Hi, our robot club wants its own machine for the next featherweight season. It's a radio-driven combat robot, triangular like a slice of pizza, and it fights as a spinner: it hits by swinging blades round. We build one, for ourselves, and repair it in the pits. The class limit is 12 kg, and with its safety link out it has to fit our crate, 760 x 500 x 150 mm inside. I want it to hit anything within 450 mm of its centre, on every side, at 7 m/s or more at the blade tips.

It will get knocked about. Count on 500 N at the blades in any flat direction, 1000 N on one wheel when it lands, and 1000 N from the battery when it rams something. Bouts last 3 minutes, and the arena floor has joints that stand up to 5 mm. A damaged wheel or drive must come out from above with hand tools, robot upright. The pit charger is for 18 V sealed lead packs, and our radio is a three-channel 40 MHz set with a 4.8 V receiver.

The rules want a fuse, and a link pulled by hand that kills both drives and goes in last of all. If the radio drops out, the robot must stop within a second. The marshals also want to see that the radio answers while the drives are dead. We're a small welding and machine shop working evenings, so no moulds or dies.

# The design

## What the fight and the crate demand

The crate limits length, the reach wants length, and a blow at the far end becomes a large moment in the frame. I size for three separate cases: 500 N at a blade tip, 1000 N up on one tyre, and 1000 N from the battery.

| Choice | Option | At the brief's limits | Verdict |
|---|---|---|---|
| Weapon | Two-ended rotor on its own axis | 2 × 450 = 900 mm across, longer than the crate, and a third motor | out |
| | Blades fixed, whole robot spins | no weapon motor or bearing | chosen |
| Support | Four wheels | front and rear pairs scrub sideways in every spin | out |
| | Two wheels on one line, skid at the nose | in a slow spin only the skid is dragged | chosen |
| Reduction | One 6:1 stage | 14 A × 0.009 N m/A × 6 × 0.9 = 0.7 N m, too little to slip a tyre | out |
| | Two stages, 36:1 | 3.6 N m peak | chosen |
| Battery seat | Strapped to the floor sheet | 1000 N goes through plastic and small screws | out |
| | Steel tray welded into the frame | the load stays in steel | chosen |

The price of the first choice is that the robot cannot chase and strike at once.

## Reach, balance and blade speed

A 220 mm boom puts the crossing of two 288 mm blades 511 mm ahead of the axle. The tips reach 596 mm from the axle's middle. The cross is symmetrical, so either direction of spin strikes.

The tyres run 359 mm apart. At the unloaded 528 rpm they do 3.46 m/s, so without slip the body turns at 3.46 / 0.1795 = 19.3 rad/s and the tips do 11.5 m/s.

The boom and nose pull the centre of mass forward, by my estimate about 75 mm. At speed the tyres slide sideways and the robot turns nearer that point. From there the tips still reach about 520 mm, but speed is lost.

## Where a blow goes

- **Blades**, 25 × 3 flat. 500 N at a tip gives 500 × 131 / (3 × 25² / 6) = 210 MPa against a yield of 235. That is close to the limit, but they are the easiest pieces to replace.
- **Boom**, 40 × 20 × 2 tube laid flat. 500 N × 304 mm = 152 N m at its root, or about 70 MPa.
- **Nose plate**, 5 mm thick and 90 high. The slanted sides would meet 350 mm ahead of the axle, 264 mm from a tip, so they take 132 N m, at most 66 N m a side. At the folds that is 66,000 / (90 × 5² / 6) = 176 MPa, averaged over the height; beside the rails and the boom it is higher.
- **Slanted sides**, a 15 mm square tube above and a 15 × 3 angle below. Shared by stiffness, the tube takes about 39 N m and the angle 27 N m. The angle is the weaker, at about 205 MPa through its front screw hole.

## Tyres that slip before the motors stall

At 8.2 kg the skid carries about a quarter of the weight and each tyre about 30 N. With a grip of 0.9 a tyre slips at 30 × 0.9 × 0.0625 = 1.7 N m. An 18 V 550-size motor through 36:1 at 80% gives (8 − 1) × 0.009 × 36 × 0.8 = 1.8 N m at the controller's steady 8 A, and 3.6 N m at its 15 A peak. The peak spins a tyre even if the robot ends up heavier, but slipping takes more than the drive's rated 1.4 N m, so motor heat needs watching.

The wheel is dished over its gear housing, which brings the tyre's middle within 8.5 mm of the outer bearing's. With 1000 N on the tyre that 6001 bearing carries 1000 × 16.5 / 8 = 2.1 kN, under its static rating of about 2.4 kN.

## Landing on one wheel, and getting it out again

Each motor bracket has two gussets and sits on a 5 mm bearer, welded between the rear bar and a cross angle with a 25 mm web. Ribs under the rear bar carry the moment on to the corner posts. I estimate under 200 MPa in the mount at 1000 N.

The frame encloses the wheel. For a new tyre the motor is unplugged, four M5 screws come out from above, and the drive slides 10 mm inward and lifts. The inward move frees the shaft's end from under the side rail.

## Holding the battery, cutting the power

Nine 2 V lead cells make 18 V and 2.5 Ah. The pack stands between rubber buffers, one on the cross angle and one on a welded stop. The tray and bearers tie the cross angle to the rear bar. If that 30 × 3 bar took a ram's bending alone, it would see about 230 MPa at its screw holes.

Plus runs through a 30 A fuse beside the post, then through the link, and only then to the controllers. The link is a bridged XT90 plug in its own socket, held by its pins and pulled by a wire loop wide enough for a finger. A mains plug in a wall socket would be easier to grip, but that socket is rated 16 A, which two steady drives use up and a 2 s peak exceeds, and the bridged plug would short a house socket. The XT90 carries the 30 A peak and fits neither a house socket nor the robot's XT60 leads. Its socket stands on the switch shelf under a printed clamp, whose 1 mm lip keeps the plug that much short of home. Plugged in, the plug's body ends 23 mm below the frame's top, so only its soft wire loop stands higher. Battery and controllers unplug at keyed XT60 connectors, motors at XT30.

The receiver has its own 4.8 V pack and switch. A servo with a free horn shows that the radio answers while the link is out. The aerial zigzags over a card on the right side.

## What each piece is made from

For one robot nearly everything is cut, turned, milled or printed, and nothing needs a mould or die of its own.

| Pieces | Material | Process | What it asks of the shape |
|---|---|---|---|
| Frame bars, tubes, boom, blades | S235 | sawn, welded | stock sections, straight cuts |
| Nose plate, cross angle, tray, brackets, bearers | S235 | laser-cut, some bent | even thickness, open bends |
| Floor | ABS | routed, drilled | flat sheet, sinks from below |
| Gear housings, hubs | aluminium 6061-T6 | turned, milled | bores from one side |
| Wheel shafts | 42CrMo4 | turned, milled | one 12 mm seat |
| Wheel centres, skid | acetal | turned | round profiles |
| Controller bases | aluminium 6061-T6 | milled | all features on one face |
| Controller covers | PA12 | sintered | thin walls |
| Radio box, socket stand and clamp | PETG | printed | no overhangs |
| Buffers | rubber | cut from sheet | plain blocks |

Motors, gear sets, bearings, tyres, cells, radio, servo, socket and plug are bought.

## Building it

The bottom frame is welded flat, then posts, top frame, nose, boom and blades. The frame is drilled through the floor's own holes after welding, so the floor fits whatever the heat has moved. Drives go in next, then controllers, radio, socket, battery and leads. The link goes in last, in the arena.

## Against the brief

| Target | Verdict |
|---|---|
| 12 kg | met on estimate: 8.2 kg; counting every bracket and lead may bring it to 9.4, so weigh it |
| Crate 760 × 500 × 150 mm | met: 687 × 440 × 135 over the loose tail of a cable tie, link out |
| Reach 450 mm | met: 596 mm from the axle, about 520 from the centre of mass |
| 7 m/s at the tips | to be tested; 11.5 without slip or load, perhaps 8 on the floor; work out the loaded spin first, and gear it faster if it falls short |
| 500 N at the blades | to be tested; 210 MPa in a blade, but the nose plate peaks above its 176 MPa mean beside the rails and the boom; that peak must be calculated, and the plate thickened if it passes 235 |
| 1000 N on a wheel | to be tested; the mount's 200 MPa is an estimate that still needs its sum, and a much higher toss will bend the mount |
| 1000 N from the battery | to be tested; up to about 230 MPa in the rear bar, against a yield of 235, so either show what the tray and bearers take off it or widen the bar |
| 3 minute bout | to be tested; 2 × 8 A × 3/60 h = 0.8 of 2.5 Ah, but lead cells give less than their 2.5 Ah at 16 A; their charge at this draw and the motors' heat have to be worked out |
| 5 mm joints | met: the skid's ramp starts 6.6 mm up at the front when new; renew the skid before it has worn by 1.5 mm |
| Drive out from above | met: four screws |
| 18 V charger, 40 MHz radio | met: 9 × 2 V lead cells = 18 V; a 4.8 V receiver, with three channels for two drives and the servo |
| Fuse, hand-pulled link, sign of radio | fuse and sign of radio met; link to be tested by pulling it by hand |
| Stop within 1 s | not met yet; grip allows 3.46 / 6.6 = 0.5 s when driving, but the stop from a full spin isn't worked out, and a failsafe that brakes both drives when the signal is lost must still be added |

Some weak spots stay open. The top is open and the link has no guard: it needs a removable cover, and a guard that leaves room for a hand. A lead over the pack stands 10 mm above the frame, though below the tyres' tops, and must be laid lower. The XT90 plug pulls out less easily than a mains plug, so it must be tried by hand.

design.py (build123d, millimetres) builds the pieces and their assembly, and ends with product, the parts list, where each made piece names the folder of its shop programs. Its other words: bodies: what moves as one, the first standing still; joins: how the copies of a body hold; joints: a tree, each at 0 in the pose drawn; holds_by: the pair that keeps a setting, or hand, or load; stops: copies that meet at the end of a range; couples: gears, screws, belts and cables; rolls: how it runs on the floor; cables: drawn only; order: each copy with the way it comes from, and how far; show: about six seconds of the product at work; along: threaded on before the wire is fixed; beside: lies by the product; yearly: how many are made in a year; spec: the ratings, loads, sizes and flows of such a product; drives: what moves each axis. Part 1 of 3:

FILE: design.py
"""Pizzabot, a two-wheeled combat robot that spins on the spot and strikes with the blades welded to its boom."""
from math import acos, asin, atan, cos, degrees, hypot, pi, radians, sin, tan

from build123d import *


# Chassis sizes run from the middle of the axle: x toward the blades, y to the left, z up.

# Welded frame
WIDTH, TOP, BOTTOM = 440, 48, -42
TUBE, TUBE_R = 15, 2
TUBE_WALL = 1.5
FLAT, BEND_R = 3, 3  # flat bar, angle and brackets
BAR_W, SIDE_FLAT_W = 30, 20
REAR_TOP, REAR_BOTTOM = -67, -57  # front edges of the two rear bars
SHOULDER, NOSE = 78, 305
SLANT, SLANT_L = 39, 280  # angle to the boom, and length along the outer edge
NOSE_T, NOSE_BEND, EAR = 5, 5, 20
NOSE_HALF = WIDTH / 2 - (NOSE - NOSE_T - SHOULDER) * tan(radians(SLANT))
NOSE_FOLD = (NOSE - NOSE_T - SHOULDER) / cos(radians(SLANT))  # along the slant
SIDE_L, SIDE_FLAT_L = SHOULDER - REAR_TOP, SHOULDER - REAR_BOTTOM
CROSS_L, CROSS_ANGLE_L = WIDTH - 2 * TUBE, WIDTH - 2 * SIDE_FLAT_W
POST_L = TOP - TUBE - BOTTOM - FLAT
CROSS_T, CROSS_R, CROSS_H, CROSS_TAPER = 2, 2, 25, (140, 170)  # the cross angle's web is deep between the drives
RIB_L, RIB_H, RIB_Y = 130, 10, 151  # under the bottom bar

# Boom and blades
BOOM_W, BOOM_H, BOOM_L, BOOM_R, BOOM_TOP = 40, 20, 220, 3, 21
BOOM_WALL = 2
BLADE_X, BLADE_ANGLE = 511, 55.5
BLADE_L, BLADE_W, BLADE_MITRE = 288, 25, 45
BLADE_HOLE, BLADE_HOLE_PITCH = 9, 230
BOOM_BEAD, CROTCH_BEAD, CROTCH_X = 4, (15, 4), 490

# Screw holes
M3, M4, M5, M8 = 3, 4, 5, 8
CLEAR = {2: 2.4, M3: 3.4, M4: 4.5, M5: 5.5}
SINK = {M3: 6.8, M4: 9}
NUT = {2: (4, 1.6), M3: (5.5, 2.4), M4: (7, 3.2), M8: (13, 6.8)}
WASHER = {M3: (3.2, 7, 0.5), M4: (4.3, 9, 0.8), M8: (8.4, 21, 4)}

# Floor
FLOOR_T, FLOOR_REAR_HALF, FLOOR_CORNER = 4, 84, 196
FLOOR_UNDER = BOTTOM - FLOOR_T
RAIL_GAUGE, SLANT_BOLT = 9, 60  # from the heel of an angle, and along the slant
NOSE_SCREW, CROSS_BOLT_Y, REAR_SCREW_Y, REAR_GAUGE = 250, 110, 30, 7
SLOT_W = 4  # for the ties
SKID_D, SKID_H, SKID_LAND, SKID_RAMP, SKID_WEAR = 44, 8, 1, 30, 2  # ramped all round, as the robot also spins over the joints of a floor
SKID_X, SKID_SOLE = NOSE - SKID_D / 2, SKID_D - 2 * (SKID_H - SKID_LAND) / tan(radians(SKID_RAMP))

# Drive unit: z runs outward along the axle from the outer face of the motor bracket, y is up
DRIVE_Y = 136
BRACKET_W, BRACKET_TOP, BRACKET_HOLE, BRACKET_HOLE_AT = 80, 42, 6.5, (30, 34)
FOOT_L, FOOT_SCREW_X, FOOT_SCREW_Z = 50, 26, (-13, -37)
BEARER_T, BEARER_L, BEARER_WINDOW = 5, SHOULDER - TUBE - REAR_BOTTOM, (34, 30, 6)  # the foot is screwed on a steel bearer
FOOT_UNDER = BOTTOM + BEARER_T
GUSSET_X, GUSSET_L, GUSSET_H, GUSSET_CUT = 34, 44, 40, 4
MOTOR_D, MOTOR_L, FLUX_D = 35.8, 57, 38
MOTOR_PILOT, MOTOR_PILOT_L, MOTOR_PCD, MOTOR_SHAFT, MOTOR_TAB = 13, 4.5, 25, 3.175, 13  # 550 motor face
SPACER_T = 2  # keeps the motor's pilot 0.5 short of the gears' thrust washer
MOTOR_Z = -FLAT - SPACER_T
HOUSING_FLANGE, HOUSING_FLANGE_L, HOUSING_D, HOUSING_PCD, SET_SCREW_Z = 65, 6, 60, 52, 11
GROOVE_Z, GROOVE_W, GROOVE_D = 16, 2, 58
HOUSING_BODY_L, HOUSING_NOSE, HOUSING_L, HOUSING_LIP = 27, 36, 41, 24
HOUSING_TAP, HOUSING_DRILL, DOWEL, DOWEL_L, DOWEL_REAM, DOWEL_DRILL = 11, 14, 3, 8, 6, 8
LEAD_IN = 0.5
MODULE, SUN, PLANET, RING, SHIFT, BACKLASH = 0.6, 12, 24, 60, 0.3, 0.06  # two stages of 6:1
STAGE = 1 + RING / SUN
ORBIT = MODULE * (SUN + PLANET) / 2
RING_D, RING_L, PLANET_PIN, GEAR_PLAY = 42, 21, 3, 0.2
LUG_D, LUG_L, LUG_SLOT, LUG_SLOT_L, SET_SCREW_L = 5.9, 14, 6, 15, 6  # two lugs on the ring gear take its torque
THRUST_T, THRUST_BORE, RETAINER_T, DISC_D = 0.5, 10, 1.5, 41.6
FACE_1, FACE_2, CARRIER_D, CARRIER_1_T, CARRIER_2_T = 5, 7, 30, 2.5, 5.5
PLANET_1_Z = THRUST_T + GEAR_PLAY
CARRIER_1_Z = PLANET_1_Z + FACE_1 + GEAR_PLAY
PLANET_2_Z = CARRIER_1_Z + CARRIER_1_T + GEAR_PLAY
CARRIER_2_Z = PLANET_2_Z + FACE_2 + GEAR_PLAY
RETAINER_Z = THRUST_T + RING_L
BEARING_Z = RETAINER_Z + RETAINER_T
BEARING_BORE, BEARING_D, BEARING_W, BEARING_RACE = 12, 28, 8, 17.1  # 6001
HUB_Z = BEARING_Z + 2 * BEARING_W
DRIVE_END_D, DRIVE_END_AF, COLLAR_D = 10, 7, 15
PILOT_D, BUSH_D, BUSH_L, BUSH_DRILL, BUSH_DRILL_DEPTH = 3, 5, 4, 4.8, 6  # the first carrier's pilot runs in a bush in the shaft
COLLAR_Z = CARRIER_2_Z + CARRIER_2_T
SEAT_END, RELIEF_D, RELIEF_L, SHAFT_END = 59, 6.2, 2.5, 77
KEY_W, KEY_L, KEY_Z, KEY_SEAT, KEYWAY_TO = 4, 14, 50, 2.5, 7.8  # DIN 6885 A 4 x 4
HUB_FACE, HUB_STEP, HUB_BOSS, HUB_FLANGE, HUB_SPIGOT, HUB_PCD = 17, 0.5, 22, 50, 22, 38
SEAT_D, BEARING_SEAT = BEARING_BORE + 0.005, BEARING_D + 0.01  # k5 under the inner rings, which turn, and H7 round the outer ones
HUB_BORE, SPIGOT_D = BEARING_BORE + 0.04, HUB_SPIGOT - 0.1  # fits
DOWEL_PRESS, DOWEL_SLIP, BUSH_PRESS = DOWEL - 0.02, DOWEL + 0.03, BUSH_D - 0.03  # fits
HUB_FLANGE_Z, WEB_Z, WEB_T, HUB_END = 42, 48, 5, 62
WHEEL_D, TYRE_W, TYRE_R, TYRE_Z, TYRE_STEP = 125, 35, 3, 26, 108
RIM_D, RIM_W, DISH_D, DISH_R = 100, 33, 86, 2
BEAD_D, BEAD_W, TYRE_BORE = 104, 9, 97.5  # the tyre is stretched over a bead
RIM_Z = TYRE_Z + (TYRE_W - RIM_W) / 2

# The robot stands on its tyres and on the front of its skid's sole
TOE_X, TOE_DROP = SKID_X + SKID_SOLE / 2, SKID_H - FLOOR_UNDER
PITCH = degrees(asin(WHEEL_D / 2 / hypot(TOE_X, TOE_DROP)) - atan(TOE_DROP / TOE_X))

# Battery: nine 2 V lead cells of size D
BATTERY_X, CELL_D, CELL_H, CELL_PITCH = -12, 34.3, 61, 34.4
CELL_POST, CELL_POST_H, LINK_W, LINK_T, CAP_T = 8, 1.5, 6, 0.5, 1
PAD_L, PAD_W, PAD_T = 100, 100, 1
TRAY_W, TRAY_H, TRAY_T, TRAY_REAR, TRAY_WINDOW = 108, 15, 1.5, -70, (28, 24, 5)
TRAY_Z, TRAY_FRONT = BOTTOM + FLAT, SHOULDER - TUBE
BUFFER_W, BUFFER_H = 80, 12
CELL_Z = TRAY_Z + TRAY_T + PAD_T
TAPE = 0.4
PACK, PACK_H = 2 * CELL_PITCH + CELL_D + 2 * TAPE, CELL_H + CELL_POST_H + LINK_T + CAP_T + TAPE
PACK_WINDOW, PACK_WINDOW_AT = (44, 14), (CELL_PITCH + 2, -PACK / 2)
POLE_AT, LEAD_HOLE = (CELL_PITCH, CELL_PITCH + CELL_POST), 8
PACK_TOP, PACK_REAR, PACK_FRONT = CELL_Z + PACK_H, BATTERY_X - PACK / 2, BATTERY_X + PACK / 2
STRAP_W, STRAP_T, BUCKLE_Y, BUCKLE_L, BUCKLE_BASE = 20, 1.2, -20, 38, 1.5
CHARGE_LEAD, CRIMP_L = 2.6, 7  # length of the crimp
FUSE_Y, FUSE_Z, FUSE_SIZE, FUSE_LEADS = -20, 2, (12, 34, 20), 28  # on the pack's front, beside the plus post

# Speed controllers: y runs toward the end where the wires leave
VOLTS, STEADY_AMPS, PEAK_AMPS = 18, 8, 15
ESC_X, ESC_LEFT_Y, ESC_RIGHT_Y = 112, 113, -93
ESC_W, ESC_L, ESC_H, ESC_R, ESC_PANEL = 58, 70, 38, 3, (44, 54, 1)
ESC_WALL, ESC_PLATE, ESC_BASE_H, ESC_POST, ESC_SCREW = 2, 2, 7, 7, (22.5, 28.5)
PEDESTAL_Y, PEDESTAL_SIZE, PEDESTAL_R, GAP_PAD, GAP_SQUEEZE = 10, (42, 18), 3, 1, 0.2  # the base rises under the MOSFETs
PEDESTAL_H = ESC_BASE_H - GAP_PAD + GAP_SQUEEZE
HEAD_HOLE, ESC_SEAM = 6, 0.5  # the heads of the case screws stand in the floor; the seam stays open when the board is clamped
BOARD_W, BOARD_L, BOARD_T, BOARD_HOLE = 53, 65, 1.6, 3.2
WIRE_PAD_Y, WIRE_PAD_PITCH, WIRE_PAD_HOLE, SIGNAL_AT, TRIMMER_AT = 22, 5.4, 1.75, (0, -27), (-12, -25)
WIRE_NOTCH, SIGNAL_NOTCH, LEAD_Z, NOTCH_R = 38, 8, 18, 3  # open to the seam, so that the cover drops over the leads
TIE_W, TIE_T, ESC_TIE_Y = 4.8, 1.2, 4
CONNECTOR_D, JOINT_L, CONNECTOR_Y, LOOP_R, LOOP_STEP = 4.6, 20, 15, 22, 5.4
BRANCH_D = 8
XT90, XT60, XT30 = (21, 10.5, 30, 11, 4.5), (15.6, 8, 24, 7.2, 3.5), (10.2, 5.2, 20, 5, 2)  # width, thickness, mated length, pitch and diameter of the pins

# Radio
BOX_X, BOX_L, BOX_W, BOX_H, BOX_WALL, BOX_R = 128, 72, 60, 20, 2, 4
BOX_POSTS = [(-5, 34), (-5, -34), (20, -34)]
LID_T, BOX_LUG = 2, 5.5
LID_TOP = BOTTOM + BOX_H + LID_T
RX_PACK, RX_PAD = (58, 51, 15), (44, 44, 4)  # four AA cells, wedged by a foam pad
RX_AT, RX_SIZE, RX_PLUG, RX_PLUG_PITCH, RX_TIE_Y, RX_TIE_W = (124, -14.5), (48, 28, 16), (14, 2.6, 8), 3, -4.5, 7.6
RX_EDGE, CRYSTAL, PLUG_GRIP = 1.5, (11, 12, 4.6), 0.04  # grip of the sockets
SERVO_AT, SERVO_SIZE, SERVO_SHAFT, SERVO_TIE_X = (134.5, 13), (40, 20, 36), 6, 152
HORN_R, HORN_ANGLE = 24, 7
COIL_L, COIL_W, COIL_NECK = 44, 26, 2.8
STICKER = 1  # foam tape under receiver, servo and fuse holder

# Link socket (XT90), its clamp and the receiver switch
SOCKET_X, SOCKET_Y, SOCKET_Z = 231, 11, -6  # the plugged link stays 23 under the frame's top, so that an upturned robot lands on steel; only its soft wire loop folds over
SOCKET_BOLT, SOCKET_BOLT_L = (25.5, 24.5), 70
CLAMP_SIZE, CLAMP_R, CLAMP_LIP, CLAMP_GAP = (28, 17), 3, 1, 0.2  # the lip lies on the socket's shoulder
CLAMP_H = XT90[2] / 3 + CLAMP_LIP
STAND_D, STAND_BORE, STAND_FOOT, STAND_EAR, STAND_WINDOW = 48, 40.6, 6, 16, (28, 20)
SWITCH_AT, SWITCH_SCREW, SWITCH_BODY, SWITCH_THROW = (-46.5, 3), 10, (8, 13, 10), 4  # from the middle of the socket
SHELF_T, SHELF_REAR, SHELF_STEP, SHELF_BAND, SHELF_WINDOW = 3, -58, -34, 10, (17, 7)
PLUG_AT, PLUG_ANGLE = (178, 406), -18

# Aerial card, measured along the right slant
CARD_FROM, CARD_TO, CARD_T = 108, 264, 1
CARD_H = TOP - BOTTOM - 2 * TUBE
CARD_TAPE, CARD_TAPE_W, NOSE_TAPE, TAPE_H = 96, 25, 243, TOP - BOTTOM - 4
AERIAL_HOLE, AERIAL_STEP, AERIAL_D, AERIAL_TAPE = (238, -22), 14, 1.2, (22, 20)
TUBE_TAPES, TUBE_TAPE_W = (-88, 88), 25

MID = (Align.CENTER, Align.CENTER, Align.MIN)
HANG = (Align.CENTER, Align.CENTER, Align.MAX)
SIDES = (1, -1)


def on_slant(along, inward, side):
    """Plan position of a point of the left (1) or right (-1) slant."""
    a = radians(SLANT)
    return (SHOULDER + along * cos(a) - inward * sin(a), side * (WIDTH / 2 - along * sin(a) - inward * cos(a)))


def polar(radius, angle):
    return (radius * cos(radians(angle)), radius * sin(radians(angle)))


def corners(x, y):
    return [(i * x, k * y) for i in SIDES for k in SIDES]


HOUSING_SCREWS = [polar(HOUSING_PCD / 2, 45 + 90 * k) for k in range(4)]
DOWELS = [(s * HOUSING_PCD / 2, 0) for s in SIDES]
MOTOR_SCREWS = [(s * MOTOR_PCD / 2, 0) for s in SIDES]
WHEEL_SCREWS = [polar(HUB_PCD / 2, 45 + 90 * k) for k in range(4)]
PLANETS = [polar(ORBIT, 120 * k) for k in range(3)]
LUGS = [(0, s * RING_D / 2) for s in SIDES]
POLES = [(s * POLE_AT[0], -s * POLE_AT[1]) for s in SIDES]  # the pack's plus and minus
FOOT_HOLES = [(s * FOOT_SCREW_X, z) for s in SIDES for z in FOOT_SCREW_Z]
BEARER_HOLES = [(x, z + FOOT_L / 2) for x, z in FOOT_HOLES]
FOOT_SCREWS = [(x, side * (DRIVE_Y + z)) for side in SIDES for x, z in FOOT_HOLES]
FRAME_SCREWS = [p for s in SIDES for p in ((REAR_BOTTOM - BAR_W + REAR_GAUGE, s * REAR_SCREW_Y), on_slant(NOSE_SCREW, RAIL_GAUGE, s))]
FRAME_BOLTS = [p for s in SIDES for p in ((SHOULDER - TUBE + RAIL_GAUGE, s * CROSS_BOLT_Y), on_slant(SLANT_BOLT, RAIL_GAUGE, s))]
SOCKET_HOLES = [(s * SOCKET_BOLT[0], s * SOCKET_BOLT[1]) for s in SIDES]
SOCKET_BOLTS = [(SOCKET_X + x, SOCKET_Y + y) for x, y in SOCKET_HOLES]
BOX_BOLTS = [(BOX_X + x, y) for x, y in BOX_POSTS]
FLOOR_HOLES = {M4: FRAME_BOLTS + SOCKET_BOLTS, M3: FRAME_SCREWS + BOX_BOLTS}
ESC_Y = {1: ESC_LEFT_Y, -1: ESC_RIGHT_Y}
HEAD_HOLES = [(ESC_X + x, middle + y) for middle in ESC_Y.values() for x, y in corners(*ESC_SCREW)]
FLOOR_SLOTS = [  # x, y, size in x, size in y
    *[(ESC_X + s * (ESC_W + SLOT_W) / 2, y + side * ESC_TIE_Y, SLOT_W, 8) for side, y in ESC_Y.items() for s in SIDES],
    *[(BOX_X + s * (BOX_L + SLOT_W) / 2, RX_TIE_Y, SLOT_W, 10) for s in SIDES]]


# ---- Shared shapes ----

def turned(profile):
    """A half section (radius, z) about the z axis."""
    with BuildSketch(Plane.XZ) as section:
        with BuildLine():
            Polyline(*profile, close=True)
        make_face()
    return section.sketch


def tube_section(w, h, wall, r):
    with BuildSketch(Plane.YZ) as section:
        RectangleRounded(w, h, r)
        RectangleRounded(w - 2 * wall, h - 2 * wall, r - wall, mode=Mode.SUBTRACT)
    return section.sketch


def angle_section():
    with BuildSketch(Plane.YZ) as section:
        Rectangle(TUBE, FLAT, align=Align.MIN)
        Rectangle(FLAT, TUBE, align=Align.MIN)
    return section.sketch


def gear_section(teeth, shift, tip, root, thinner, turn=0):
    """Involute teeth of 20 degrees, the first at the angle turn."""
    alpha = radians(20)
    base = MODULE * teeth / 2 * cos(alpha)
    half = (pi / 2 + 2 * shift * tan(alpha) - thinner / MODULE) / teeth + tan(alpha) - alpha
    foot = max(base, root)
    flank = [(r, degrees(half - tan(acos(base / r)) + acos(base / r))) for r in (foot, (2 * foot + tip) / 3, tip)]
    with BuildSketch() as section:
        with BuildLine():
            for k in range(teeth):
                at = turn + 360 * k / teeth
                for s in SIDES:
                    ThreePointArc(*[polar(r, at + s * a) for r, a in flank])
                    if root < foot:
                        Line(polar(root, at + s * flank[0][1]), polar(foot, at + s * flank[0][1]))
                Line(polar(tip, at - flank[2][1]), polar(tip, at + flank[2][1]))
                Line(polar(root, at + flank[0][1]), polar(root, at + 360 / teeth - flank[0][1]))
        make_face()
    return section.sketch


def sun_section():
    return gear_section(SUN, SHIFT, MODULE * (SUN / 2 + 1 + SHIFT), MODULE * (SUN / 2 - 1.25 + SHIFT), BACKLASH / 2)


def loop_section(plane, inside, thickness):
    """A closed band drawn tight round the corners given."""
    with BuildSketch() as held:
        with BuildLine():
            Polyline(*inside, close=True)
        make_face()
    with BuildSketch(plane) as band:
        add(held.sketch)
        offset(amount=thickness)
        add(held.sketch, mode=Mode.SUBTRACT)
    return band.sketch


def webbing(plane, path, plan):
    """A length of strap: its path from the side, trimmed to its outline from above."""
    with BuildPart() as strap:
        with BuildSketch(plane):
            with BuildLine():
                Polyline(*path)
                offset(amount=STRAP_T / 2)
            make_face()
        extrude(amount=WIDTH / 2, both=True)
        with BuildSketch():
            with BuildLine():
                Polyline(*plan, close=True)
            make_face()
        extrude(amount=2 * TOP, both=True, mode=Mode.INTERSECT)
    return strap.part


def ring(bore, outside, height):
    with BuildPart() as part:
        with BuildSketch():
            Circle(outside / 2)
            Circle(bore / 2, mode=Mode.SUBTRACT)
        extrude(amount=height)
    return part.part


def block(length, width, height):
    with BuildPart() as part:
        Box(length, width, height, align=MID)
    return part.part


# ---- Frame ----

def frame_tube(length):
    with BuildPart() as tube:
        extrude(tube_section(TUBE, TUBE, TUBE_WALL, TUBE_R), amount=length, dir=(1, 0, 0))
    return tube.part


def make_side_rail():
    return frame_tube(SIDE_L)


def make_cross_tube():
    return frame_tube(CROSS_L)


def make_post():
    return frame_tube(POST_L)


def make_slant_rail():
    with BuildPart() as rail:
        extrude(tube_section(TUBE, TUBE, TUBE_WALL, TUBE_R).moved(Pos(0, TUBE / 2, 0)), amount=SLANT_L, dir=(1, 0, 0))
        split(bisect_by=Plane(origin=(0, 0, 0), z_dir=(*polar(1, -SLANT), 0)))
    return rail.part


def make_right_slant_angle():
    with BuildPart() as rail:
        extrude(angle_section(), amount=SLANT_L, dir=(1, 0, 0))
        split(bisect_by=Plane(origin=(0, 0, 0), z_dir=(*polar(1, -SLANT), 0)))
        with Locations((SLANT_BOLT, RAIL_GAUGE, FLAT)):
            Hole(CLEAR[M4] / 2)
        with Locations((NOSE_SCREW, RAIL_GAUGE, FLAT)):
            Hole(M3 / 2)
    return rail.part


def make_left_slant_angle():
    right = make_right_slant_angle()
    with BuildPart() as rail:
        add(right)
        mirror(about=Plane.YZ, mode=Mode.REPLACE)
    return rail.part


def make_cross_angle():
    """Bent from sheet. It takes the moments of both wheels, and stops the battery."""
    deep, low, end = *CROSS_TAPER, CROSS_ANGLE_L / 2
    with BuildPart() as rail:
        with BuildSketch(Plane.YZ):
            with BuildLine():
                FilletPolyline((CROSS_T, CROSS_H), (CROSS_T, CROSS_T), (TUBE, CROSS_T), radius=CROSS_R)
                offset(amount=CROSS_T, side=Side.RIGHT)
            make_face()
        extrude(amount=end, both=True)
        with BuildSketch(Plane.XZ):
            Polygon((deep, CROSS_H), (low, TUBE), (end, TUBE), (end, CROSS_H), align=None)
            mirror(about=Plane.YZ)
        extrude(amount=TUBE, both=True, mode=Mode.SUBTRACT)
        with Locations(*[(s * CROSS_BOLT_Y, RAIL_GAUGE, CROSS_T) for s in SIDES]):
            Hole(CLEAR[M4] / 2)
    return rail.part


def make_top_bar():
    return block(WIDTH, BAR_W, FLAT)


def make_bottom_bar():
    with BuildPart() as bar:
        Box(WIDTH, BAR_W, FLAT, align=MID)
        with Locations(*[(s * REAR_SCREW_Y, BAR_W / 2 - REAR_GAUGE, FLAT) for s in SIDES]):
            Hole(M3 / 2)
    return bar.part


def make_bar_rib():
    """Stiffens the bottom bar from a drive bearer to the post"""
    return block(RIB_L, RIB_H, FLAT)


def make_side_flat():
    return block(SIDE_FLAT_L, SIDE_FLAT_W, FLAT)


def bearer_outline():
    with BuildSketch() as outline:
        with Locations((REAR_BOTTOM + BEARER_L / 2, 0)):
            Rectangle(BEARER_L, FOOT_L)
        RectangleRounded(*BEARER_WINDOW, mode=Mode.SUBTRACT)
    return outline.sketch


def make_drive_bearer():
    """Welded between the bottom bar and the cross angle; x = 0 lies under the axle"""
    with BuildPart() as bearer:
        extrude(bearer_outline(), amount=BEARER_T)
        with Locations(*[(x, y, BEARER_T) for x, y in BEARER_HOLES]):
            Hole(M5 / 2)
    return bearer.part


def make_nose_plate():
    """Its ears lie on the outer faces of the four slant rails."""
    ear = polar(EAR, 180 - SLANT)
    with BuildPart() as plate:
        with BuildSketch():
            with BuildLine() as inner:
                FilletPolyline((ear[0], -NOSE_HALF - ear[1]), (0, -NOSE_HALF), (0, NOSE_HALF), (ear[0], NOSE_HALF + ear[1]), radius=NOSE_BEND)
                offset(amount=NOSE_T, side=Side.RIGHT)
            make_face()
        extrude(amount=TOP - BOTTOM, dir=(0, 0, 1))
    return plate.part


def make_boom():
    with BuildPart() as boom:
        extrude(tube_section(BOOM_W, BOOM_H, BOOM_WALL, BOOM_R), amount=BOOM_L, dir=(1, 0, 0))
    return boom.part


def blade_outline(hand):
    point, heel, y = BLADE_L / 2, BLADE_L / 2 - BLADE_W * tan(radians(BLADE_MITRE)), hand * BLADE_W / 2
    with BuildSketch() as outline:
        with BuildLine():
            Polyline((point, y), (-heel, y), (-point, -y), (heel, -y), close=True)
        make_face()
    return outline.sketch


def make_lower_blade():
    with BuildPart() as blade:
        extrude(blade_outline(1), amount=FLAT, dir=(0, 0, 1))
    return blade.part


def make_upper_blade():
    with BuildPart() as blade:
        extrude(blade_outline(-1), amount=FLAT, dir=(0, 0, 1))
        with Locations(*[(s * BLADE_HOLE_PITCH / 2, 0, FLAT) for s in SIDES]):
            Hole(BLADE_HOLE / 2)
    return blade.part


def make_boom_bead():
    """The fillet weld round the boom's root."""
    with BuildPart() as bead:
        for x, leg in ((0, BOOM_BEAD), (BOOM_BEAD, 0.3)):
            with BuildSketch(Plane.YZ.offset(x)):
                RectangleRounded(BOOM_W + 2 * leg, BOOM_H + 2 * leg, BOOM_R + leg)
        loft()
        with BuildSketch(Plane.YZ):
            RectangleRounded(BOOM_W, BOOM_H, BOOM_R)
        extrude(amount=BOOM_BEAD, mode=Mode.SUBTRACT)
    return bead.part


def make_blade_bead():
    """The fillet weld along an edge of the upper blade, across the lower one."""
    with BuildPart() as bead:
        with BuildSketch(Plane.YZ):
            with BuildLine():
                ThreePointArc((BLADE_W / 2 + FLAT, 0), (BLADE_W / 2 + 0.6 * FLAT, 0.6 * FLAT), (BLADE_W / 2, FLAT))
                Polyline((BLADE_W / 2, FLAT), (BLADE_W / 2, 0), (BLADE_W / 2 + FLAT, 0))
            make_face()
        extrude(amount=BLADE_W, both=True)
        Box(BLADE_L, BLADE_W, 2 * FLAT, rotation=(0, 0, 2 * BLADE_ANGLE), mode=Mode.INTERSECT)
    return bead.part


def make_crotch_bead():
    """The weld on the boom, behind the cross of the blades."""
    r, height = CROTCH_BEAD[0] / 2, CROTCH_BEAD[1]
    with BuildPart() as bead:
        with BuildSketch(Plane.XZ):
            with BuildLine():
                TangentArc((0, height), (r, 0), tangent=(1, 0))
                Polyline((r, 0), (0, 0), (0, height))
            make_face()
        revolve(axis=Axis.Z)
        with Locations((BLADE_X - CROTCH_X, 0)):
            Box(BLADE_L, BLADE_W, 2 * height, rotation=(0, 0, BLADE_ANGLE), mode=Mode.SUBTRACT)
    return bead.part


def floor_outline():
    """It is cut away round the drives."""
    proud = FLAT / cos(radians(SLANT))
    left = [(REAR_BOTTOM - BAR_W, FLOOR_REAR_HALF), (SHOULDER - TUBE, FLOOR_REAR_HALF), (SHOULDER - TUBE, FLOOR_CORNER),
            (SHOULDER + (WIDTH / 2 + proud - FLOOR_CORNER) / tan(radians(SLANT)), FLOOR_CORNER),
            (NOSE, WIDTH / 2 + proud - (NOSE - SHOULDER) * tan(radians(SLANT)))]
    with BuildSketch() as outline:
        Polygon(*[(x, -y) for x, y in left], *left[::-1], align=None)
        fillet(outline.vertices(), FLOOR_T)
        for x, y, w, h in FLOOR_SLOTS:
            with Locations((x, y)):
                RectangleRounded(w, h, 1, mode=Mode.SUBTRACT)
        with Locations(*HEAD_HOLES):
            Circle(HEAD_HOLE / 2, mode=Mode.SUBTRACT)
        with Locations((SKID_X, 0)):
            Circle(CLEAR[M4] / 2, mode=Mode.SUBTRACT)
    return outline.sketch


def make_floor():
    with BuildPart() as floor:
        extrude(floor_outline(), amount=FLOOR_T)
        for size, places in FLOOR_HOLES.items():
            with Locations(*[Location((x, y, 0), (180, 0, 0)) for x, y in places]):
                CounterSinkHole(CLEAR[size] / 2, SINK[size] / 2, counter_sink_angle=90)
    return floor.part


def make_nose_skid():
    """Under the nose plate; z = 0 is its sole, and its screw lies deeper than it wears"""
    with BuildPart() as skid:
        revolve(turned([(0, 0), (SKID_SOLE / 2, 0), (SKID_D / 2, SKID_H - SKID_LAND), (SKID_D / 2, SKID_H), (0, SKID_H)]), Axis.Z)
        with Locations(Rot(180, 0, 0)):
            CounterSinkHole(CLEAR[M4] / 2, SINK[M4] / 2 + SKID_WEAR, counter_sink_angle=90)
    return skid.part


# ---- Drive unit ----

def make_motor_bracket():
    with BuildPart() as bracket:
        with BuildSketch(Plane.YZ):
            with BuildLine():
                FilletPolyline((BRACKET_TOP, -FLAT), (FOOT_UNDER + FLAT, -FLAT), (FOOT_UNDER + FLAT, -FOOT_L), radius=BEND_R)
                offset(amount=FLAT, side=Side.RIGHT)
            make_face()
        extrude(amount=BRACKET_W / 2, both=True)
        Hole(MOTOR_PILOT / 2, 2 * FLAT)
        with Locations(*[(s * BRACKET_HOLE_AT[0], BRACKET_HOLE_AT[1]) for s in SIDES]):
            Hole(BRACKET_HOLE / 2, 2 * FLAT)
        with Locations(*HOUSING_SCREWS):
            Hole(CLEAR[M4] / 2, 2 * FLAT)
        with Locations(*DOWELS):
            Hole(DOWEL_SLIP / 2, 2 * FLAT)
        with Locations(*MOTOR_SCREWS):
            CounterSinkHole(CLEAR[M3] / 2, SINK[M3] / 2, 2 * FLAT, 90)
        with Locations(*[Location((x, FOOT_UNDER, z), (90, 0, 0)) for x, z in FOOT_HOLES]):
            Hole(CLEAR[M5] / 2, 2 * FLAT)
    return bracket.part


def make_bracket_gusset():
    """Welded into the bracket's bend: x runs along the foot, y up the plate"""
    with BuildPart() as gusset:
        with BuildSketch():
            Polygon((GUSSET_CUT, 0), (GUSSET_L, 0), (GUSSET_L, GUSSET_CUT), (GUSSET_CUT, GUSSET_H), (0, GUSSET_H), (0, GUSSET_CUT), align=None)
        extrude(amount=FLAT)
    return gusset.part


def make_motor_spacer():
    """Between the motor's face and the bracket"""
    with BuildPart() as spacer:
        with BuildSketch():
            Circle(MOTOR_D / 2)
            Circle(MOTOR_PILOT / 2 + 0.15, mode=Mode.SUBTRACT)
            with Locations(*MOTOR_SCREWS):
                Circle(CLEAR[M3] / 2, mode=Mode.SUBTRACT)
        extrude(amount=SPACER_T)
    return spacer.part


def make_motor_stator():
    """Can, flux ring, magnets, end bell and brush tabs; z = 0 is the mounting face."""
    r, bore = MOTOR_D / 2, MOTOR_SHAFT / 2 + 0.02
    with BuildPart() as can:
        revolve(turned([(bore, MOTOR_PILOT_L), (MOTOR_PILOT / 2 - 0.02, MOTOR_PILOT_L), (MOTOR_PILOT / 2 - 0.02, 0), (r - 1, 0), (r, -1), (r, -9), (FLUX_D / 2, -9),
                        (FLUX_D / 2, -40), (r, -40), (r, -MOTOR_L), (5, -MOTOR_L), (5, -MOTOR_L - 4), (bore, -MOTOR_L - 4), (bore, -54),
                        (r - 1, -54), (r - 1, -38), (12, -38), (12, -9), (r - 1, -9), (r - 1, -3), (bore, -3)]), Axis.Z)
        for angle in (20, 90, 200, 270):  # cooling slots over the fan
            with BuildSketch(Plane(origin=(*polar(r - 3, angle), -46), x_dir=(*polar(1, angle + 90), 0), z_dir=(*polar(1, angle), 0))):
                SlotOverall(12, 5)
            extrude(amount=4, mode=Mode.SUBTRACT)
        with Locations(*[(x, y, -2) for x, y in MOTOR_SCREWS]):
            Cylinder(M3 / 2, 4, mode=Mode.SUBTRACT)
        with Locations(*[(s * MOTOR_TAB, 0, -MOTOR_L) for s in SIDES]):
            Box(0.8, 4.8, 7, align=HANG)
    return can.part


def make_motor_rotor():
    """Shaft, armature, fan and commutator"""
    r, end = MOTOR_SHAFT / 2, PLANET_1_Z + FACE_1 - MOTOR_Z
    with BuildPart() as rotor:
        revolve(turned([(0, end), (r, end), (r, -3.2), (4, -3.2), (4, -5), (9, -5), (11.5, -10), (11.5, -38), (9, -42), (14, -42), (14, -45),
                        (4, -45), (4, -53.8), (r, -53.8), (r, -MOTOR_L - 5), (0, -MOTOR_L - 5)]), Axis.Z)
    return rotor.part


def make_motor_tape():
    """Wound round the end bell, over the brush tabs."""
    return ring(MOTOR_D, MOTOR_D + 2 * TAPE, 16)


def make_pinion():
    with BuildPart() as gear:
        extrude(sun_section(), amount=FACE_1, dir=(0, 0, 1))
        Hole(MOTOR_SHAFT / 2 - 0.01)
    return gear.part


def planet(face):
    with BuildPart() as gear:
        extrude(gear_section(PLANET, -SHIFT, MODULE * (PLANET / 2 + 1 - SHIFT), MODULE * (PLANET / 2 - 1.25 - SHIFT), BACKLASH / 2, 180 / PLANET), amount=face, dir=(0, 0, 1))
        Hole(PLANET_PIN / 2 + 0.02)
    return gear.part


def make_first_planet():
    return planet(FACE_1)


def make_second_planet():
    return planet(FACE_2)


def make_ring_gear():
    with BuildPart() as gear:
        lug = revolve(turned([(0, 0), (LUG_D / 2, 0), (LUG_D / 2, LUG_L - LEAD_IN), (LUG_D / 2 - LEAD_IN, LUG_L), (0, LUG_L)]), Axis.Z, mode=Mode.PRIVATE)
        Cylinder(RING_D / 2 - 0.02, RING_L, align=MID)
        with Locations(*LUGS):
            add(lug)
        extrude(gear_section(RING, -SHIFT, MODULE * (RING / 2 + 1.25 - SHIFT), MODULE * (RING / 2 - 1), -BACKLASH / 2, 180 / RING), amount=RING_L, dir=(0, 0, 1), mode=Mode.SUBTRACT)
    return gear.part


def make_first_carrier():
    """Carries the first planets, and the sun of the second stage with its pilot."""
    with BuildPart() as carrier:
        extrude(sun_section(), amount=CARRIER_1_T + GEAR_PLAY + FACE_2, dir=(0, 0, 1))
        Cylinder(CARRIER_D / 2, CARRIER_1_T, align=MID)
        Cylinder(PILOT_D / 2 - 0.04, CARRIER_2_Z - CARRIER_1_Z + BUSH_L, align=MID)
        with Locations(*PLANETS):
            Cylinder(PLANET_PIN / 2, FACE_1, align=HANG)
    return carrier.part


def make_second_carrier():
    with BuildPart() as carrier:
        with BuildSketch():
            Circle(DRIVE_END_D / 2 + 0.03)
            Rectangle(DRIVE_END_AF + 0.06, CARRIER_D, mode=Mode.INTERSECT)
        socket = extrude(amount=CARRIER_2_T, mode=Mode.PRIVATE)
        Cylinder(CARRIER_D / 2, CARRIER_2_T, align=MID)
        add(socket, mode=Mode.SUBTRACT)
        with Locations(*PLANETS):
            Cylinder(PLANET_PIN / 2, FACE_2, align=HANG)
    return carrier.part


def make_thrust_washer():
    return ring(THRUST_BORE, DISC_D, THRUST_T)


def make_bearing_retainer():
    return ring(HOUSING_LIP, DISC_D, RETAINER_T)


def blind_hole(d, depth, drill, drill_depth):
    """A tapped or reamed hole from z = 0 upward, with its drill's point."""
    return turned([(0, 0), (d / 2, 0), (d / 2, depth), (drill / 2, depth), (drill / 2, drill_depth), (0, drill_depth + 0.3 * drill)])


def make_gear_housing():
    c = LEAD_IN
    with BuildPart() as housing:
        revolve(turned([(RING_D / 2 + c, 0), (HOUSING_FLANGE / 2 - c, 0), (HOUSING_FLANGE / 2, c), (HOUSING_FLANGE / 2, HOUSING_FLANGE_L - c),
                        (HOUSING_FLANGE / 2 - c, HOUSING_FLANGE_L), (HOUSING_D / 2, HOUSING_FLANGE_L), (HOUSING_D / 2, HOUSING_BODY_L - c),
                        (HOUSING_D / 2 - c, HOUSING_BODY_L), (HOUSING_NOSE / 2, HOUSING_BODY_L), (HOUSING_NOSE / 2, HOUSING_L - c),
                        (HOUSING_NOSE / 2 - c, HOUSING_L), (HOUSING_LIP / 2, HOUSING_L), (HOUSING_LIP / 2, HUB_Z), (BEARING_SEAT / 2, HUB_Z),
                        (BEARING_SEAT / 2, BEARING_Z + c), (BEARING_SEAT / 2 + c, BEARING_Z), (RING_D / 2, BEARING_Z), (RING_D / 2, c)]), Axis.Z)
        with BuildSketch(Plane.XY.offset(GROOVE_Z)):
            Circle(HOUSING_D)
            Circle(GROOVE_D / 2, mode=Mode.SUBTRACT)
        extrude(amount=GROOVE_W, mode=Mode.SUBTRACT)
        with BuildSketch():  # for the ring gear's lugs
            SlotCenterToCenter(RING_D, LUG_SLOT, rotation=90)
        extrude(amount=LUG_SLOT_L, mode=Mode.SUBTRACT)
        tapped = revolve(blind_hole(M4, HOUSING_TAP, M4 - 0.7, HOUSING_DRILL), Axis.Z, mode=Mode.PRIVATE)
        reamed = revolve(blind_hole(DOWEL_PRESS, DOWEL_REAM, DOWEL - 0.2, DOWEL_DRILL), Axis.Z, mode=Mode.PRIVATE)
        with Locations(*HOUSING_SCREWS):
            add(tapped, mode=Mode.SUBTRACT)
        with Locations(*DOWELS):
            add(reamed, mode=Mode.SUBTRACT)
        with Locations(Location((0, 0, SET_SCREW_Z), (-90, 0, 0))):
            Cylinder(M5 / 2, HOUSING_D, align=MID, mode=Mode.SUBTRACT)
    return housing.part


def make_bearing_inner():
    with BuildPart() as race:
        Cylinder(BEARING_RACE / 2, BEARING_W, align=MID)
        Hole(BEARING_BORE / 2)
        chamfer(race.edges().filter_by(GeomType.CIRCLE).group_by(SortBy.RADIUS)[0], 0.3)
    return race.part


def make_bearing_outer():
    with BuildPart() as race:
        Cylinder(BEARING_D / 2, BEARING_W, align=MID)
        chamfer(race.edges().filter_by(GeomType.CIRCLE), 0.3)
        Hole(BEARING_RACE / 2 + 0.1)
    return race.part


def make_wheel_shaft():
    c, seat = LEAD_IN, SEAT_D / 2
    with BuildPart() as shaft:
        revolve(turned([(0, CARRIER_2_Z), (DRIVE_END_D / 2 - c, CARRIER_2_Z), (DRIVE_END_D / 2, CARRIER_2_Z + c), (DRIVE_END_D / 2, COLLAR_Z), (COLLAR_D / 2, COLLAR_Z),
                        (COLLAR_D / 2, BEARING_Z), (seat, BEARING_Z), (seat, SEAT_END - c), (seat - c, SEAT_END), (RELIEF_D / 2, SEAT_END),
                        (RELIEF_D / 2, SEAT_END + RELIEF_L), (M8 / 2, SEAT_END + RELIEF_L), (M8 / 2, SHAFT_END - 1), (M8 / 2 - 1, SHAFT_END), (0, SHAFT_END)]), Axis.Z)
        revolve(blind_hole(BUSH_PRESS, BUSH_L, BUSH_DRILL, BUSH_DRILL_DEPTH).moved(Pos(0, 0, CARRIER_2_Z)), Axis.Z, mode=Mode.SUBTRACT)
        with Locations(*[(s * (DRIVE_END_AF + DRIVE_END_D) / 2, 0, COLLAR_Z) for s in SIDES]):
            Box(DRIVE_END_D, DRIVE_END_D, CARRIER_2_T, align=HANG, mode=Mode.SUBTRACT)
        with BuildSketch(Plane.ZX.offset(BEARING_BORE / 2 - KEY_SEAT)):
            with Locations((KEY_Z, 0)):
                SlotOverall(KEY_L, KEY_W)
        extrude(amount=KEY_W, mode=Mode.SUBTRACT)
    return shaft.part


def make_pilot_bush():
    return ring(PILOT_D, BUSH_D, BUSH_L)


def make_key():
    with BuildPart() as key:
        with BuildSketch(Plane.ZX):
            SlotOverall(KEY_L - 0.1, KEY_W - 0.02)
        extrude(amount=KEY_W)
    return key.part


def make_wheel_hub():
    c, bore, spigot = LEAD_IN, HUB_BORE / 2, SPIGOT_D / 2
    with BuildPart() as hub:
        revolve(turned([(bore + c, HUB_Z), (HUB_FACE / 2, HUB_Z), (HUB_FACE / 2, HUB_Z + HUB_STEP), (HUB_BOSS / 2, HUB_Z + HUB_STEP),
                        (HUB_BOSS / 2, HUB_FLANGE_Z), (HUB_FLANGE / 2, HUB_FLANGE_Z), (HUB_FLANGE / 2, WEB_Z - c),
                        (HUB_FLANGE / 2 - c, WEB_Z), (spigot, WEB_Z), (spigot, HUB_END - c), (spigot - c, HUB_END), (bore, HUB_END), (bore, HUB_Z + c)]), Axis.Z)
        with Locations((0, 0, HUB_Z)):
            Box(KEYWAY_TO, KEY_W, HUB_END - HUB_Z, align=(Align.MIN, Align.CENTER, Align.MIN), mode=Mode.SUBTRACT)
        with Locations(*[(x, y, WEB_Z) for x, y in WHEEL_SCREWS]):
            Hole(M4 / 2)
    return hub.part


def make_wheel_centre():
    c, rim, dish, bore = LEAD_IN, RIM_D / 2, DISH_D / 2, HUB_SPIGOT / 2
    middle, far, ramp = RIM_Z + RIM_W / 2, RIM_Z + RIM_W, (BEAD_D - RIM_D) / 2
    with BuildPart() as centre:
        revolve(turned([(bore + c, WEB_Z), (dish - DISH_R, WEB_Z), (dish, WEB_Z - DISH_R), (dish, RIM_Z + 1), (dish + 1, RIM_Z), (rim - 1, RIM_Z), (rim, RIM_Z + 1),
                        (rim, middle - BEAD_W / 2), (rim + ramp, middle - BEAD_W / 2 + ramp), (rim + ramp, middle + BEAD_W / 2 - ramp), (rim, middle + BEAD_W / 2),
                        (rim, far - 1), (rim - 1, far), (dish + 1, far), (dish, far - 1), (dish, WEB_Z + WEB_T + DISH_R), (dish - DISH_R, WEB_Z + WEB_T),
                        (bore, WEB_Z + WEB_T), (bore, WEB_Z + c)]), Axis.Z)
        with Locations(*[(x, y, WEB_Z) for x, y in WHEEL_SCREWS]):
            Hole(CLEAR[M4] / 2)
    return centre.part


def make_tyre():
    rim, middle, ramp, step = TYRE_BORE / 2, TYRE_W / 2, (BEAD_D - RIM_D) / 2, (TYRE_W - RIM_W) / 2
    wall = [(rim, step), (TYRE_STEP / 2, step), (TYRE_STEP / 2 + step, 0), (WHEEL_D / 2, 0)]
    with BuildPart() as tyre:
        revolve(turned([*wall, *[(r, TYRE_W - z) for r, z in wall[::-1]], (rim, middle + BEAD_W / 2), (rim + ramp, middle + BEAD_W / 2 - ramp),
                        (rim + ramp, middle - BEAD_W / 2 + ramp), (rim, middle - BEAD_W / 2)]), Axis.Z)
        fillet(tyre.edges().filter_by(GeomType.CIRCLE).group_by(SortBy.RADIUS)[-1], TYRE_R)
    return tyre.part


# ---- Battery ----

def make_cell():
    with BuildPart() as cell:
        Cylinder(CELL_D / 2, CELL_H, align=MID)
        fillet(cell.edges().filter_by(GeomType.CIRCLE), 1)
        with Locations((0, 0, CELL_H)):
            Cylinder(CELL_D / 2 - 2.5, 1, align=HANG, mode=Mode.SUBTRACT)
        with Locations(*[(0, s * CELL_POST, CELL_H - 1) for s in SIDES]):
            Box(4.8, 4.8, 1 + CELL_POST_H, align=MID)
    return cell.part


def link_outline(span):
    with BuildSketch() as outline:
        SlotCenterToCenter(span, LINK_W)
    return outline.sketch


def make_cell_link():
    with BuildPart() as link:
        extrude(link_outline(CELL_PITCH - 2 * CELL_POST), amount=LINK_T)
    return link.part


def make_row_link():
    with BuildPart() as link:
        extrude(link_outline(CELL_PITCH), amount=LINK_T)
    return link.part


def make_pack_cap():
    """Covers the posts, and keeps the buckle off the cell links"""
    with BuildPart() as cap:
        with BuildSketch():
            RectangleRounded(PACK - 4, PACK - 4, CELL_D / 2 - 2)
            with Locations(*POLES):
                Circle(LEAD_HOLE / 2, mode=Mode.SUBTRACT)
        extrude(amount=CAP_T)
    return cap.part


def make_pack_wrap():
    """Black tape round the cells and over their links; the plus cell's corner and a strip of the right side stay bare."""
    with BuildPart() as wrap:
        with BuildSketch():
            RectangleRounded(PACK, PACK, CELL_D / 2 + TAPE)
        extrude(amount=PACK_H)
        fillet(wrap.edges().group_by(Axis.Z)[-1], 2)
        offset(amount=-TAPE, openings=wrap.faces().sort_by(Axis.Z)[0])
        with Locations((*PACK_WINDOW_AT, PACK_H)):
            Box(*PACK_WINDOW, 36, mode=Mode.SUBTRACT)
        with Locations((-CELL_PITCH + 8, -PACK / 2, PACK_H - 14)):
            Box(42, 12, 18, mode=Mode.SUBTRACT)
        with Locations(*[(x, y, PACK_H) for x, y in POLES]):
            Hole(LEAD_HOLE / 2, 1)
    return wrap.part


def tray_windows():
    """One under each cell, which stands on its rim."""
    with BuildSketch() as windows:
        with Locations((BATTERY_X, 0)), GridLocations(CELL_PITCH, CELL_PITCH, 3, 3):
            RectangleRounded(*TRAY_WINDOW)
    return windows.sketch


def make_battery_tray():
    """A channel, welded on the bottom bar and against the cross angle"""
    y = TRAY_W / 2 - TRAY_T
    with BuildPart() as tray:
        with BuildSketch(Plane.YZ.offset(TRAY_REAR)):
            with BuildLine():
                FilletPolyline((-y, TRAY_H), (-y, TRAY_T), (y, TRAY_T), (y, TRAY_H), radius=TRAY_T)
                offset(amount=TRAY_T, side=Side.RIGHT)
            make_face()
        extrude(amount=TRAY_FRONT - TRAY_REAR, dir=(1, 0, 0))
        extrude(tray_windows(), amount=TRAY_T, mode=Mode.SUBTRACT)
    return tray.part


def make_battery_stop():
    """Closes the tray's rear end"""
    return block(TRAY_W, TRAY_H, FLAT)


def make_front_buffer():
    """Between the pack and the cross angle"""
    return block(TRAY_FRONT - PACK_FRONT, BUFFER_W, BUFFER_H)


def make_rear_buffer():
    """Between the pack and its stop"""
    return block(PACK_REAR - TRAY_REAR, BUFFER_W, BUFFER_H)


def make_battery_pad():
    return block(PAD_L, PAD_W, PAD_T)


def make_battery_strap():
    """Round the pack and its tray, and over the base of its buckle."""
    side, lifted = [(TRAY_W / 2, TRAY_Z), (TRAY_W / 2, TRAY_Z + TRAY_H), (PACK / 2, PACK_TOP)], PACK_TOP + BUCKLE_BASE
    with BuildPart() as strap:
        extrude(loop_section(Plane.YZ, [*side, (BUCKLE_Y + BUCKLE_L / 2, lifted), (BUCKLE_Y - BUCKLE_L / 2, lifted), *[(-y, z) for y, z in side[::-1]]], STRAP_T),
                amount=STRAP_W / 2, both=True)
    return strap.part

def make_buckle():
    """Cam buckle: base, cheeks, the bar for the strap's loop, and the cam with its thumb plate."""
    bed = BUCKLE_BASE + STRAP_T
    with BuildPart() as buckle:
        with BuildSketch():
            RectangleRounded(STRAP_W + 5, BUCKLE_L, 2)
        extrude(amount=8)
        with Locations((0, 0, BUCKLE_BASE)):
            Box(STRAP_W + 0.4, BUCKLE_L, 8, align=MID, mode=Mode.SUBTRACT)
        with Locations((0, 1.5 - BUCKLE_L / 2, bed)):
            Box(STRAP_W + 1, 3, 2, align=MID)
        with Locations(Location((0, 4, bed + 2.6), (0, 90, 0))):
            Cylinder(2.8, STRAP_W + 2)
        with Locations((0, 9, 7.5)):
            Box(STRAP_W + 3, 17, 1.5, align=MID)
    return buckle.part


def make_strap_turn():
    """The strap's free length: from the pack once round the top bar, and forward over the cross tube."""
    t, back, heel = STRAP_T / 2, REAR_TOP - BAR_W, SHOULDER - TUBE
    over = webbing(Plane.XZ, [(BATTERY_X - STRAP_W / 2 - 1, PACK_TOP + t), (-36, PACK_TOP + t), (REAR_TOP + t, TOP + t), (back - t, TOP + t), (back - t, TOP - FLAT)],
                   [(back - 2, -10), (REAR_TOP, 0), (-40, 7), (-20, 2), (-20, 21), (-40, 26), (REAR_TOP, 19), (back - 2, 9)])
    under = webbing(Plane.XZ, [(back - t, TOP - 1), (back - t, TOP - FLAT - t), (REAR_TOP + 4, TOP - FLAT - t), (-40, TOP - 1), (50, TOP + t), (SHOULDER + t, TOP + t),
                               (SHOULDER + t, TOP - TUBE - t), (heel - t, TOP - TUBE - t), (heel - t, TOP - 2)],
                    [(back - 2, -10), (REAR_TOP, -22), (18, -7), (50, 2), (heel - 2, 6), (SHOULDER + 2, 7), (SHOULDER + 2, 21), (heel - 2, 20), (50, 10), (16, 11), (REAR_TOP, -3), (back - 2, 9)])
    with BuildPart() as strap:
        add(over)
        add(under)
    return strap.part


def make_strap_end():
    """Its loose end, from the knot round the cross tube on."""
    layer, heel = 1.5 * STRAP_T, SHOULDER - TUBE
    z, front, under = TOP + layer, SHOULDER + layer, TOP - TUBE - layer
    knot = webbing(Plane.XZ, [(heel + 2, z), (front, z), (front, under), (heel, under)], [(heel, 8), (front + 2, 8), (front + 2, 20), (heel, 20)])
    tail = webbing(Plane.YZ, [(8, z), (72, z), (104, z - 1), (128, z - 5), (139, z - 11), (142, z - 20)],
                   [(65, 6), (77, 6), (81, 18), (93, 62), (107, 120), (105, 145), (88, 145), (86, 126), (76, 72), (62, 26)])
    with BuildPart() as strap:
        add(knot)
        add(tail)
    return strap.part


def make_fuse_holder():
    """Insulated all over: the blade fuse sits under the cap on top, between the sleeves of the two leads"""
    w, length, h = FUSE_SIZE
    with BuildPart() as holder:
        Box(w, FUSE_LEADS - 6, h, align=MID)
        Box(w, length, h / 2, align=MID)
        fillet(holder.edges().filter_by(Axis.Z), 2)
        with Locations(*[(0, s * FUSE_LEADS / 2, h / 2) for s in SIDES]):
            Cylinder(2.5, h / 4, align=MID)
    return holder.part


# ---- Speed controller ----

def make_controller_base():
    """The heat sink: a plate with four posts for the board, and a pedestal under its bridge."""
    with BuildPart() as base:
        with BuildSketch():
            RectangleRounded(ESC_W, ESC_L, ESC_R)
        extrude(amount=ESC_PLATE)
        with BuildSketch():
            with Locations((0, PEDESTAL_Y)):
                RectangleRounded(*PEDESTAL_SIZE, PEDESTAL_R)
        extrude(amount=PEDESTAL_H)
        with Locations(*corners(*ESC_SCREW)):
            Cylinder(ESC_POST / 2, ESC_BASE_H, align=MID)
            Hole(CLEAR[M3] / 2)
    return base.part


def make_gap_pad():
    """Insulates the board from the pedestal, and leads its heat there"""
    return block(*PEDESTAL_SIZE, GAP_PAD)


def make_controller_cover():
    """Its four posts clamp the board on the base."""
    rim, board_top = ESC_PLATE + ESC_SEAM, ESC_BASE_H + BOARD_T
    with BuildPart() as cover:
        with BuildSketch(Plane.XY.offset(rim)):
            RectangleRounded(ESC_W, ESC_L, ESC_R)
        extrude(amount=ESC_H - rim)
        chamfer(cover.edges().group_by(Axis.Z)[-1], 1.2)
        with BuildSketch():
            RectangleRounded(ESC_W - 2 * ESC_WALL, ESC_L - 2 * ESC_WALL, 1)
        extrude(amount=ESC_H - ESC_WALL - ESC_PANEL[2], mode=Mode.SUBTRACT)
        with Locations((0, 0, ESC_H)):
            Box(*ESC_PANEL, align=HANG, mode=Mode.SUBTRACT)
        with Locations(*[(x, 0, ESC_H) for x in (-11, 0, 11)]):  # ribs
            Box(2, ESC_PANEL[1], ESC_PANEL[2], align=HANG)
        with Locations(*[(x, y, board_top) for x, y in corners(*ESC_SCREW)]):
            Cylinder(ESC_POST / 2, ESC_H - ESC_WALL - board_top, align=MID)
            Cylinder(1.15, 10, align=MID, mode=Mode.SUBTRACT)
        for end, width in ((1, WIRE_NOTCH), (-1, SIGNAL_NOTCH)):  # for the leads, and for air
            with BuildSketch(Plane.XZ.offset(-end * ESC_L / 2)):
                RectangleRounded(width, 2 * (LEAD_Z + NOTCH_R), NOTCH_R)
            extrude(amount=end * ESC_WALL, mode=Mode.SUBTRACT)
        with Locations((*TRIMMER_AT, ESC_H)):  # reaches the neutral trimmer
            Hole(2, 4)
    return cover.part


def make_controller_board():
    with BuildPart() as board:
        with BuildSketch():
            Rectangle(BOARD_W, BOARD_L)
            with Locations(*corners(*ESC_SCREW)):
                Circle(BOARD_HOLE / 2, mode=Mode.SUBTRACT)
            with Locations((0, WIRE_PAD_Y)), GridLocations(WIRE_PAD_PITCH, 0, 8, 1):
                Circle(WIRE_PAD_HOLE / 2, mode=Mode.SUBTRACT)
        extrude(amount=BOARD_T)
    return board.part


def cable_tie(inside, width, head, tail):
    """A tie in the xz plane; its head sits at head, and its tail runs on by tail."""
    with BuildPart() as tie:
        extrude(loop_section(Plane.XZ, inside, TIE_T), amount=width / 2, both=True)
        with Locations((head[0], 0, head[1])):
            Box(6, width + 2.5, 6, align=(Align.MIN, Align.CENTER, Align.CENTER))
            Box(6 + tail, width, TIE_T, align=(Align.MIN, Align.CENTER, Align.CENTER))
    return tie.part


def make_controller_tie():
    """Holds the case on the floor and the wire loop on the case."""
    x = ESC_W / 2
    return cable_tie([(-x, -FLOOR_T), (x, -FLOOR_T), (x, ESC_H - 1), (x - 5, ESC_H + 5), (12, ESC_H + 6.5), (-12, ESC_H + 6.5), (5 - x, ESC_H + 5), (-x, ESC_H - 1)],
                     TIE_W, (x + 0.5, ESC_H - 5), 10)


def sleeve(d):
    with BuildPart() as joint:
        revolve(turned([(0, 0), (d / 2, 0), (d / 2, JOINT_L - 4), (d / 2 - 0.6, JOINT_L), (0, JOINT_L)]), Axis.Z)
    return joint.part


def make_connector():
    """A butt crimp in heat-shrink, which is never parted."""
    return sleeve(CONNECTOR_D)


def make_branch_splice():
    """Three leads, twisted together and soldered over 12 mm, in heat-shrink that grips their insulation"""
    return sleeve(BRANCH_D)


def keyed_section(size, wall=0):
    """Two corners are cut off, so that plug and socket mate one way only."""
    with BuildSketch() as section:
        Rectangle(size[0] - 2 * wall, size[1] - 2 * wall)
        chamfer(section.vertices().group_by(Axis.X)[0], size[1] / 3 - 0.6 * wall)
    return section.sketch


def keyed_plug(size):
    """Two pins in a shroud; z = 0 is the face where its leads end."""
    _, thick, length, pitch, pin = size
    with BuildPart() as plug:
        extrude(keyed_section(size), amount=2 * length / 3)
        extrude(keyed_section(size, thick / 10).moved(Pos(0, 0, length / 3)), amount=length / 3, mode=Mode.SUBTRACT)
        with GridLocations(pitch, 0, 2, 1):
            Cylinder(pin / 2, 2 * length / 3 - 1, align=MID)
    return plug.part


def keyed_socket(size):
    """The live half, with its contacts out of reach; z = 0 is the face where its leads end."""
    _, thick, length, pitch, pin = size
    with BuildPart() as socket:
        extrude(keyed_section(size), amount=length / 3)
        extrude(keyed_section(size, thick / 10 + 0.1), amount=2 * length / 3)
        with Locations((0, 0, 2 * length / 3)), GridLocations(pitch, 0, 2, 1):
            Hole(pin / 2, length / 3)
    return socket.part


def make_supply_plug():
    return keyed_plug(XT60)


def make_supply_socket():
    return keyed_socket(XT60)


def make_motor_plug():
    return keyed_plug(XT30)


def make_motor_socket():
    return keyed_socket(XT30)


def make_spade():
    """Insulated 6.3 mm receptacle on a charging lead."""
    with BuildPart() as spade:
        Cylinder(2.2, 10, align=MID)
        with Locations((0, 0, 9)):
            Box(8.5, 4, 11, align=MID)
        with Locations((0, 0, 20)):
            Box(6.5, 1.2, 8, align=HANG, mode=Mode.SUBTRACT)
        Cylinder(CHARGE_LEAD / 2, CRIMP_L, align=MID, mode=Mode.SUBTRACT)
    return spade.part


# ---- Radio ----

SERVO_TIE_SLOTS = [(SERVO_TIE_X - BOX_X, SERVO_AT[1] + s * (SERVO_SIZE[1] / 2 + 1)) for s in SIDES]


def make_radio_box():
    with BuildPart() as box:
        with BuildSketch():
            RectangleRounded(BOX_L, BOX_W, BOX_R)
        extrude(amount=BOX_H)
        offset(amount=-BOX_WALL, openings=box.faces().sort_by(Axis.Z)[-1])
        with Locations(*BOX_POSTS):
            Cylinder(BOX_LUG, BOX_H, align=MID)
            Hole(CLEAR[M3] / 2 + 0.1)
        with Locations((BOX_L / 2, 10, BOX_H)):  # for the pack's leads
            Box(3 * BOX_WALL, 10, 12, align=HANG, mode=Mode.SUBTRACT)
    return box.part


def lid_outline():
    with BuildSketch() as outline:
        RectangleRounded(BOX_L, BOX_W, BOX_R)
        with Locations(*BOX_POSTS):
            Circle(BOX_LUG)
            Circle(CLEAR[M3] / 2, mode=Mode.SUBTRACT)
        with Locations(*SERVO_TIE_SLOTS):
            Rectangle(5, 2, mode=Mode.SUBTRACT)
    return outline.sketch


def make_radio_lid():
    with BuildPart() as lid:
        extrude(lid_outline(), amount=LID_T)
    return lid.part


def make_receiver_pack():
    with BuildPart() as pack:
        Box(*RX_PACK, align=MID)
        fillet(pack.edges().filter_by(Axis.Y), 6)
    return pack.part


def make_pack_pad():
    return block(*RX_PAD)


def make_sticker():
    return block(24, 18, STICKER)


RX_PLUGS = [(k - 2) * RX_PLUG_PITCH for k in range(4)]  # all beside the tie


def make_receiver():
    length, width, height = RX_SIZE
    with BuildPart() as receiver:
        Box(*RX_SIZE, align=MID)
        chamfer(receiver.edges().group_by(Axis.Z)[-1], RX_EDGE)
        with Locations((-length / 2 + 15, 0, height)):  # label recess
            Box(12, 22, 0.4, align=HANG, mode=Mode.SUBTRACT)
        with Locations(*[(-length / 2, y, height / 2) for y in RX_PLUGS]):
            Box(12, RX_PLUG[1] - PLUG_GRIP, RX_PLUG[2], mode=Mode.SUBTRACT)
        with Locations((-length / 2 + 9, -width / 2, height - 5)):
            Box(CRYSTAL[0], CRYSTAL[1], CRYSTAL[2] - PLUG_GRIP, mode=Mode.SUBTRACT)
    return receiver.part


def make_crystal():
    return block(*CRYSTAL)


def make_servo_plug():
    """Three poles at 2.54 mm."""
    with BuildPart() as plug:
        Box(*RX_PLUG)
        chamfer(plug.edges().filter_by(Axis.X).group_by(Axis.Y)[0], 0.6)
    return plug.part


def make_servo():
    """Standard servo; the output shaft stands on the origin."""
    length, width, height = SERVO_SIZE
    middle = length / 2 - width / 2
    with BuildPart() as case:
        with Locations((middle, 0)):
            Box(length, width, height - 3, align=MID)
        fillet(case.edges().filter_by(Axis.Z), 1.5)
        Cylinder(8, height, align=MID)
        with Locations((middle, 0, 26)):
            Box(54, width - 2, 2.5, align=MID)
        with Locations(*[(middle + x, y, 28) for x, y in corners(24, 5)]):
            Hole(2, 3)
        with Locations((0, 0, height)):
            Cylinder(SERVO_SHAFT / 2 + 0.05, 8, align=HANG, mode=Mode.SUBTRACT)
    return case.part
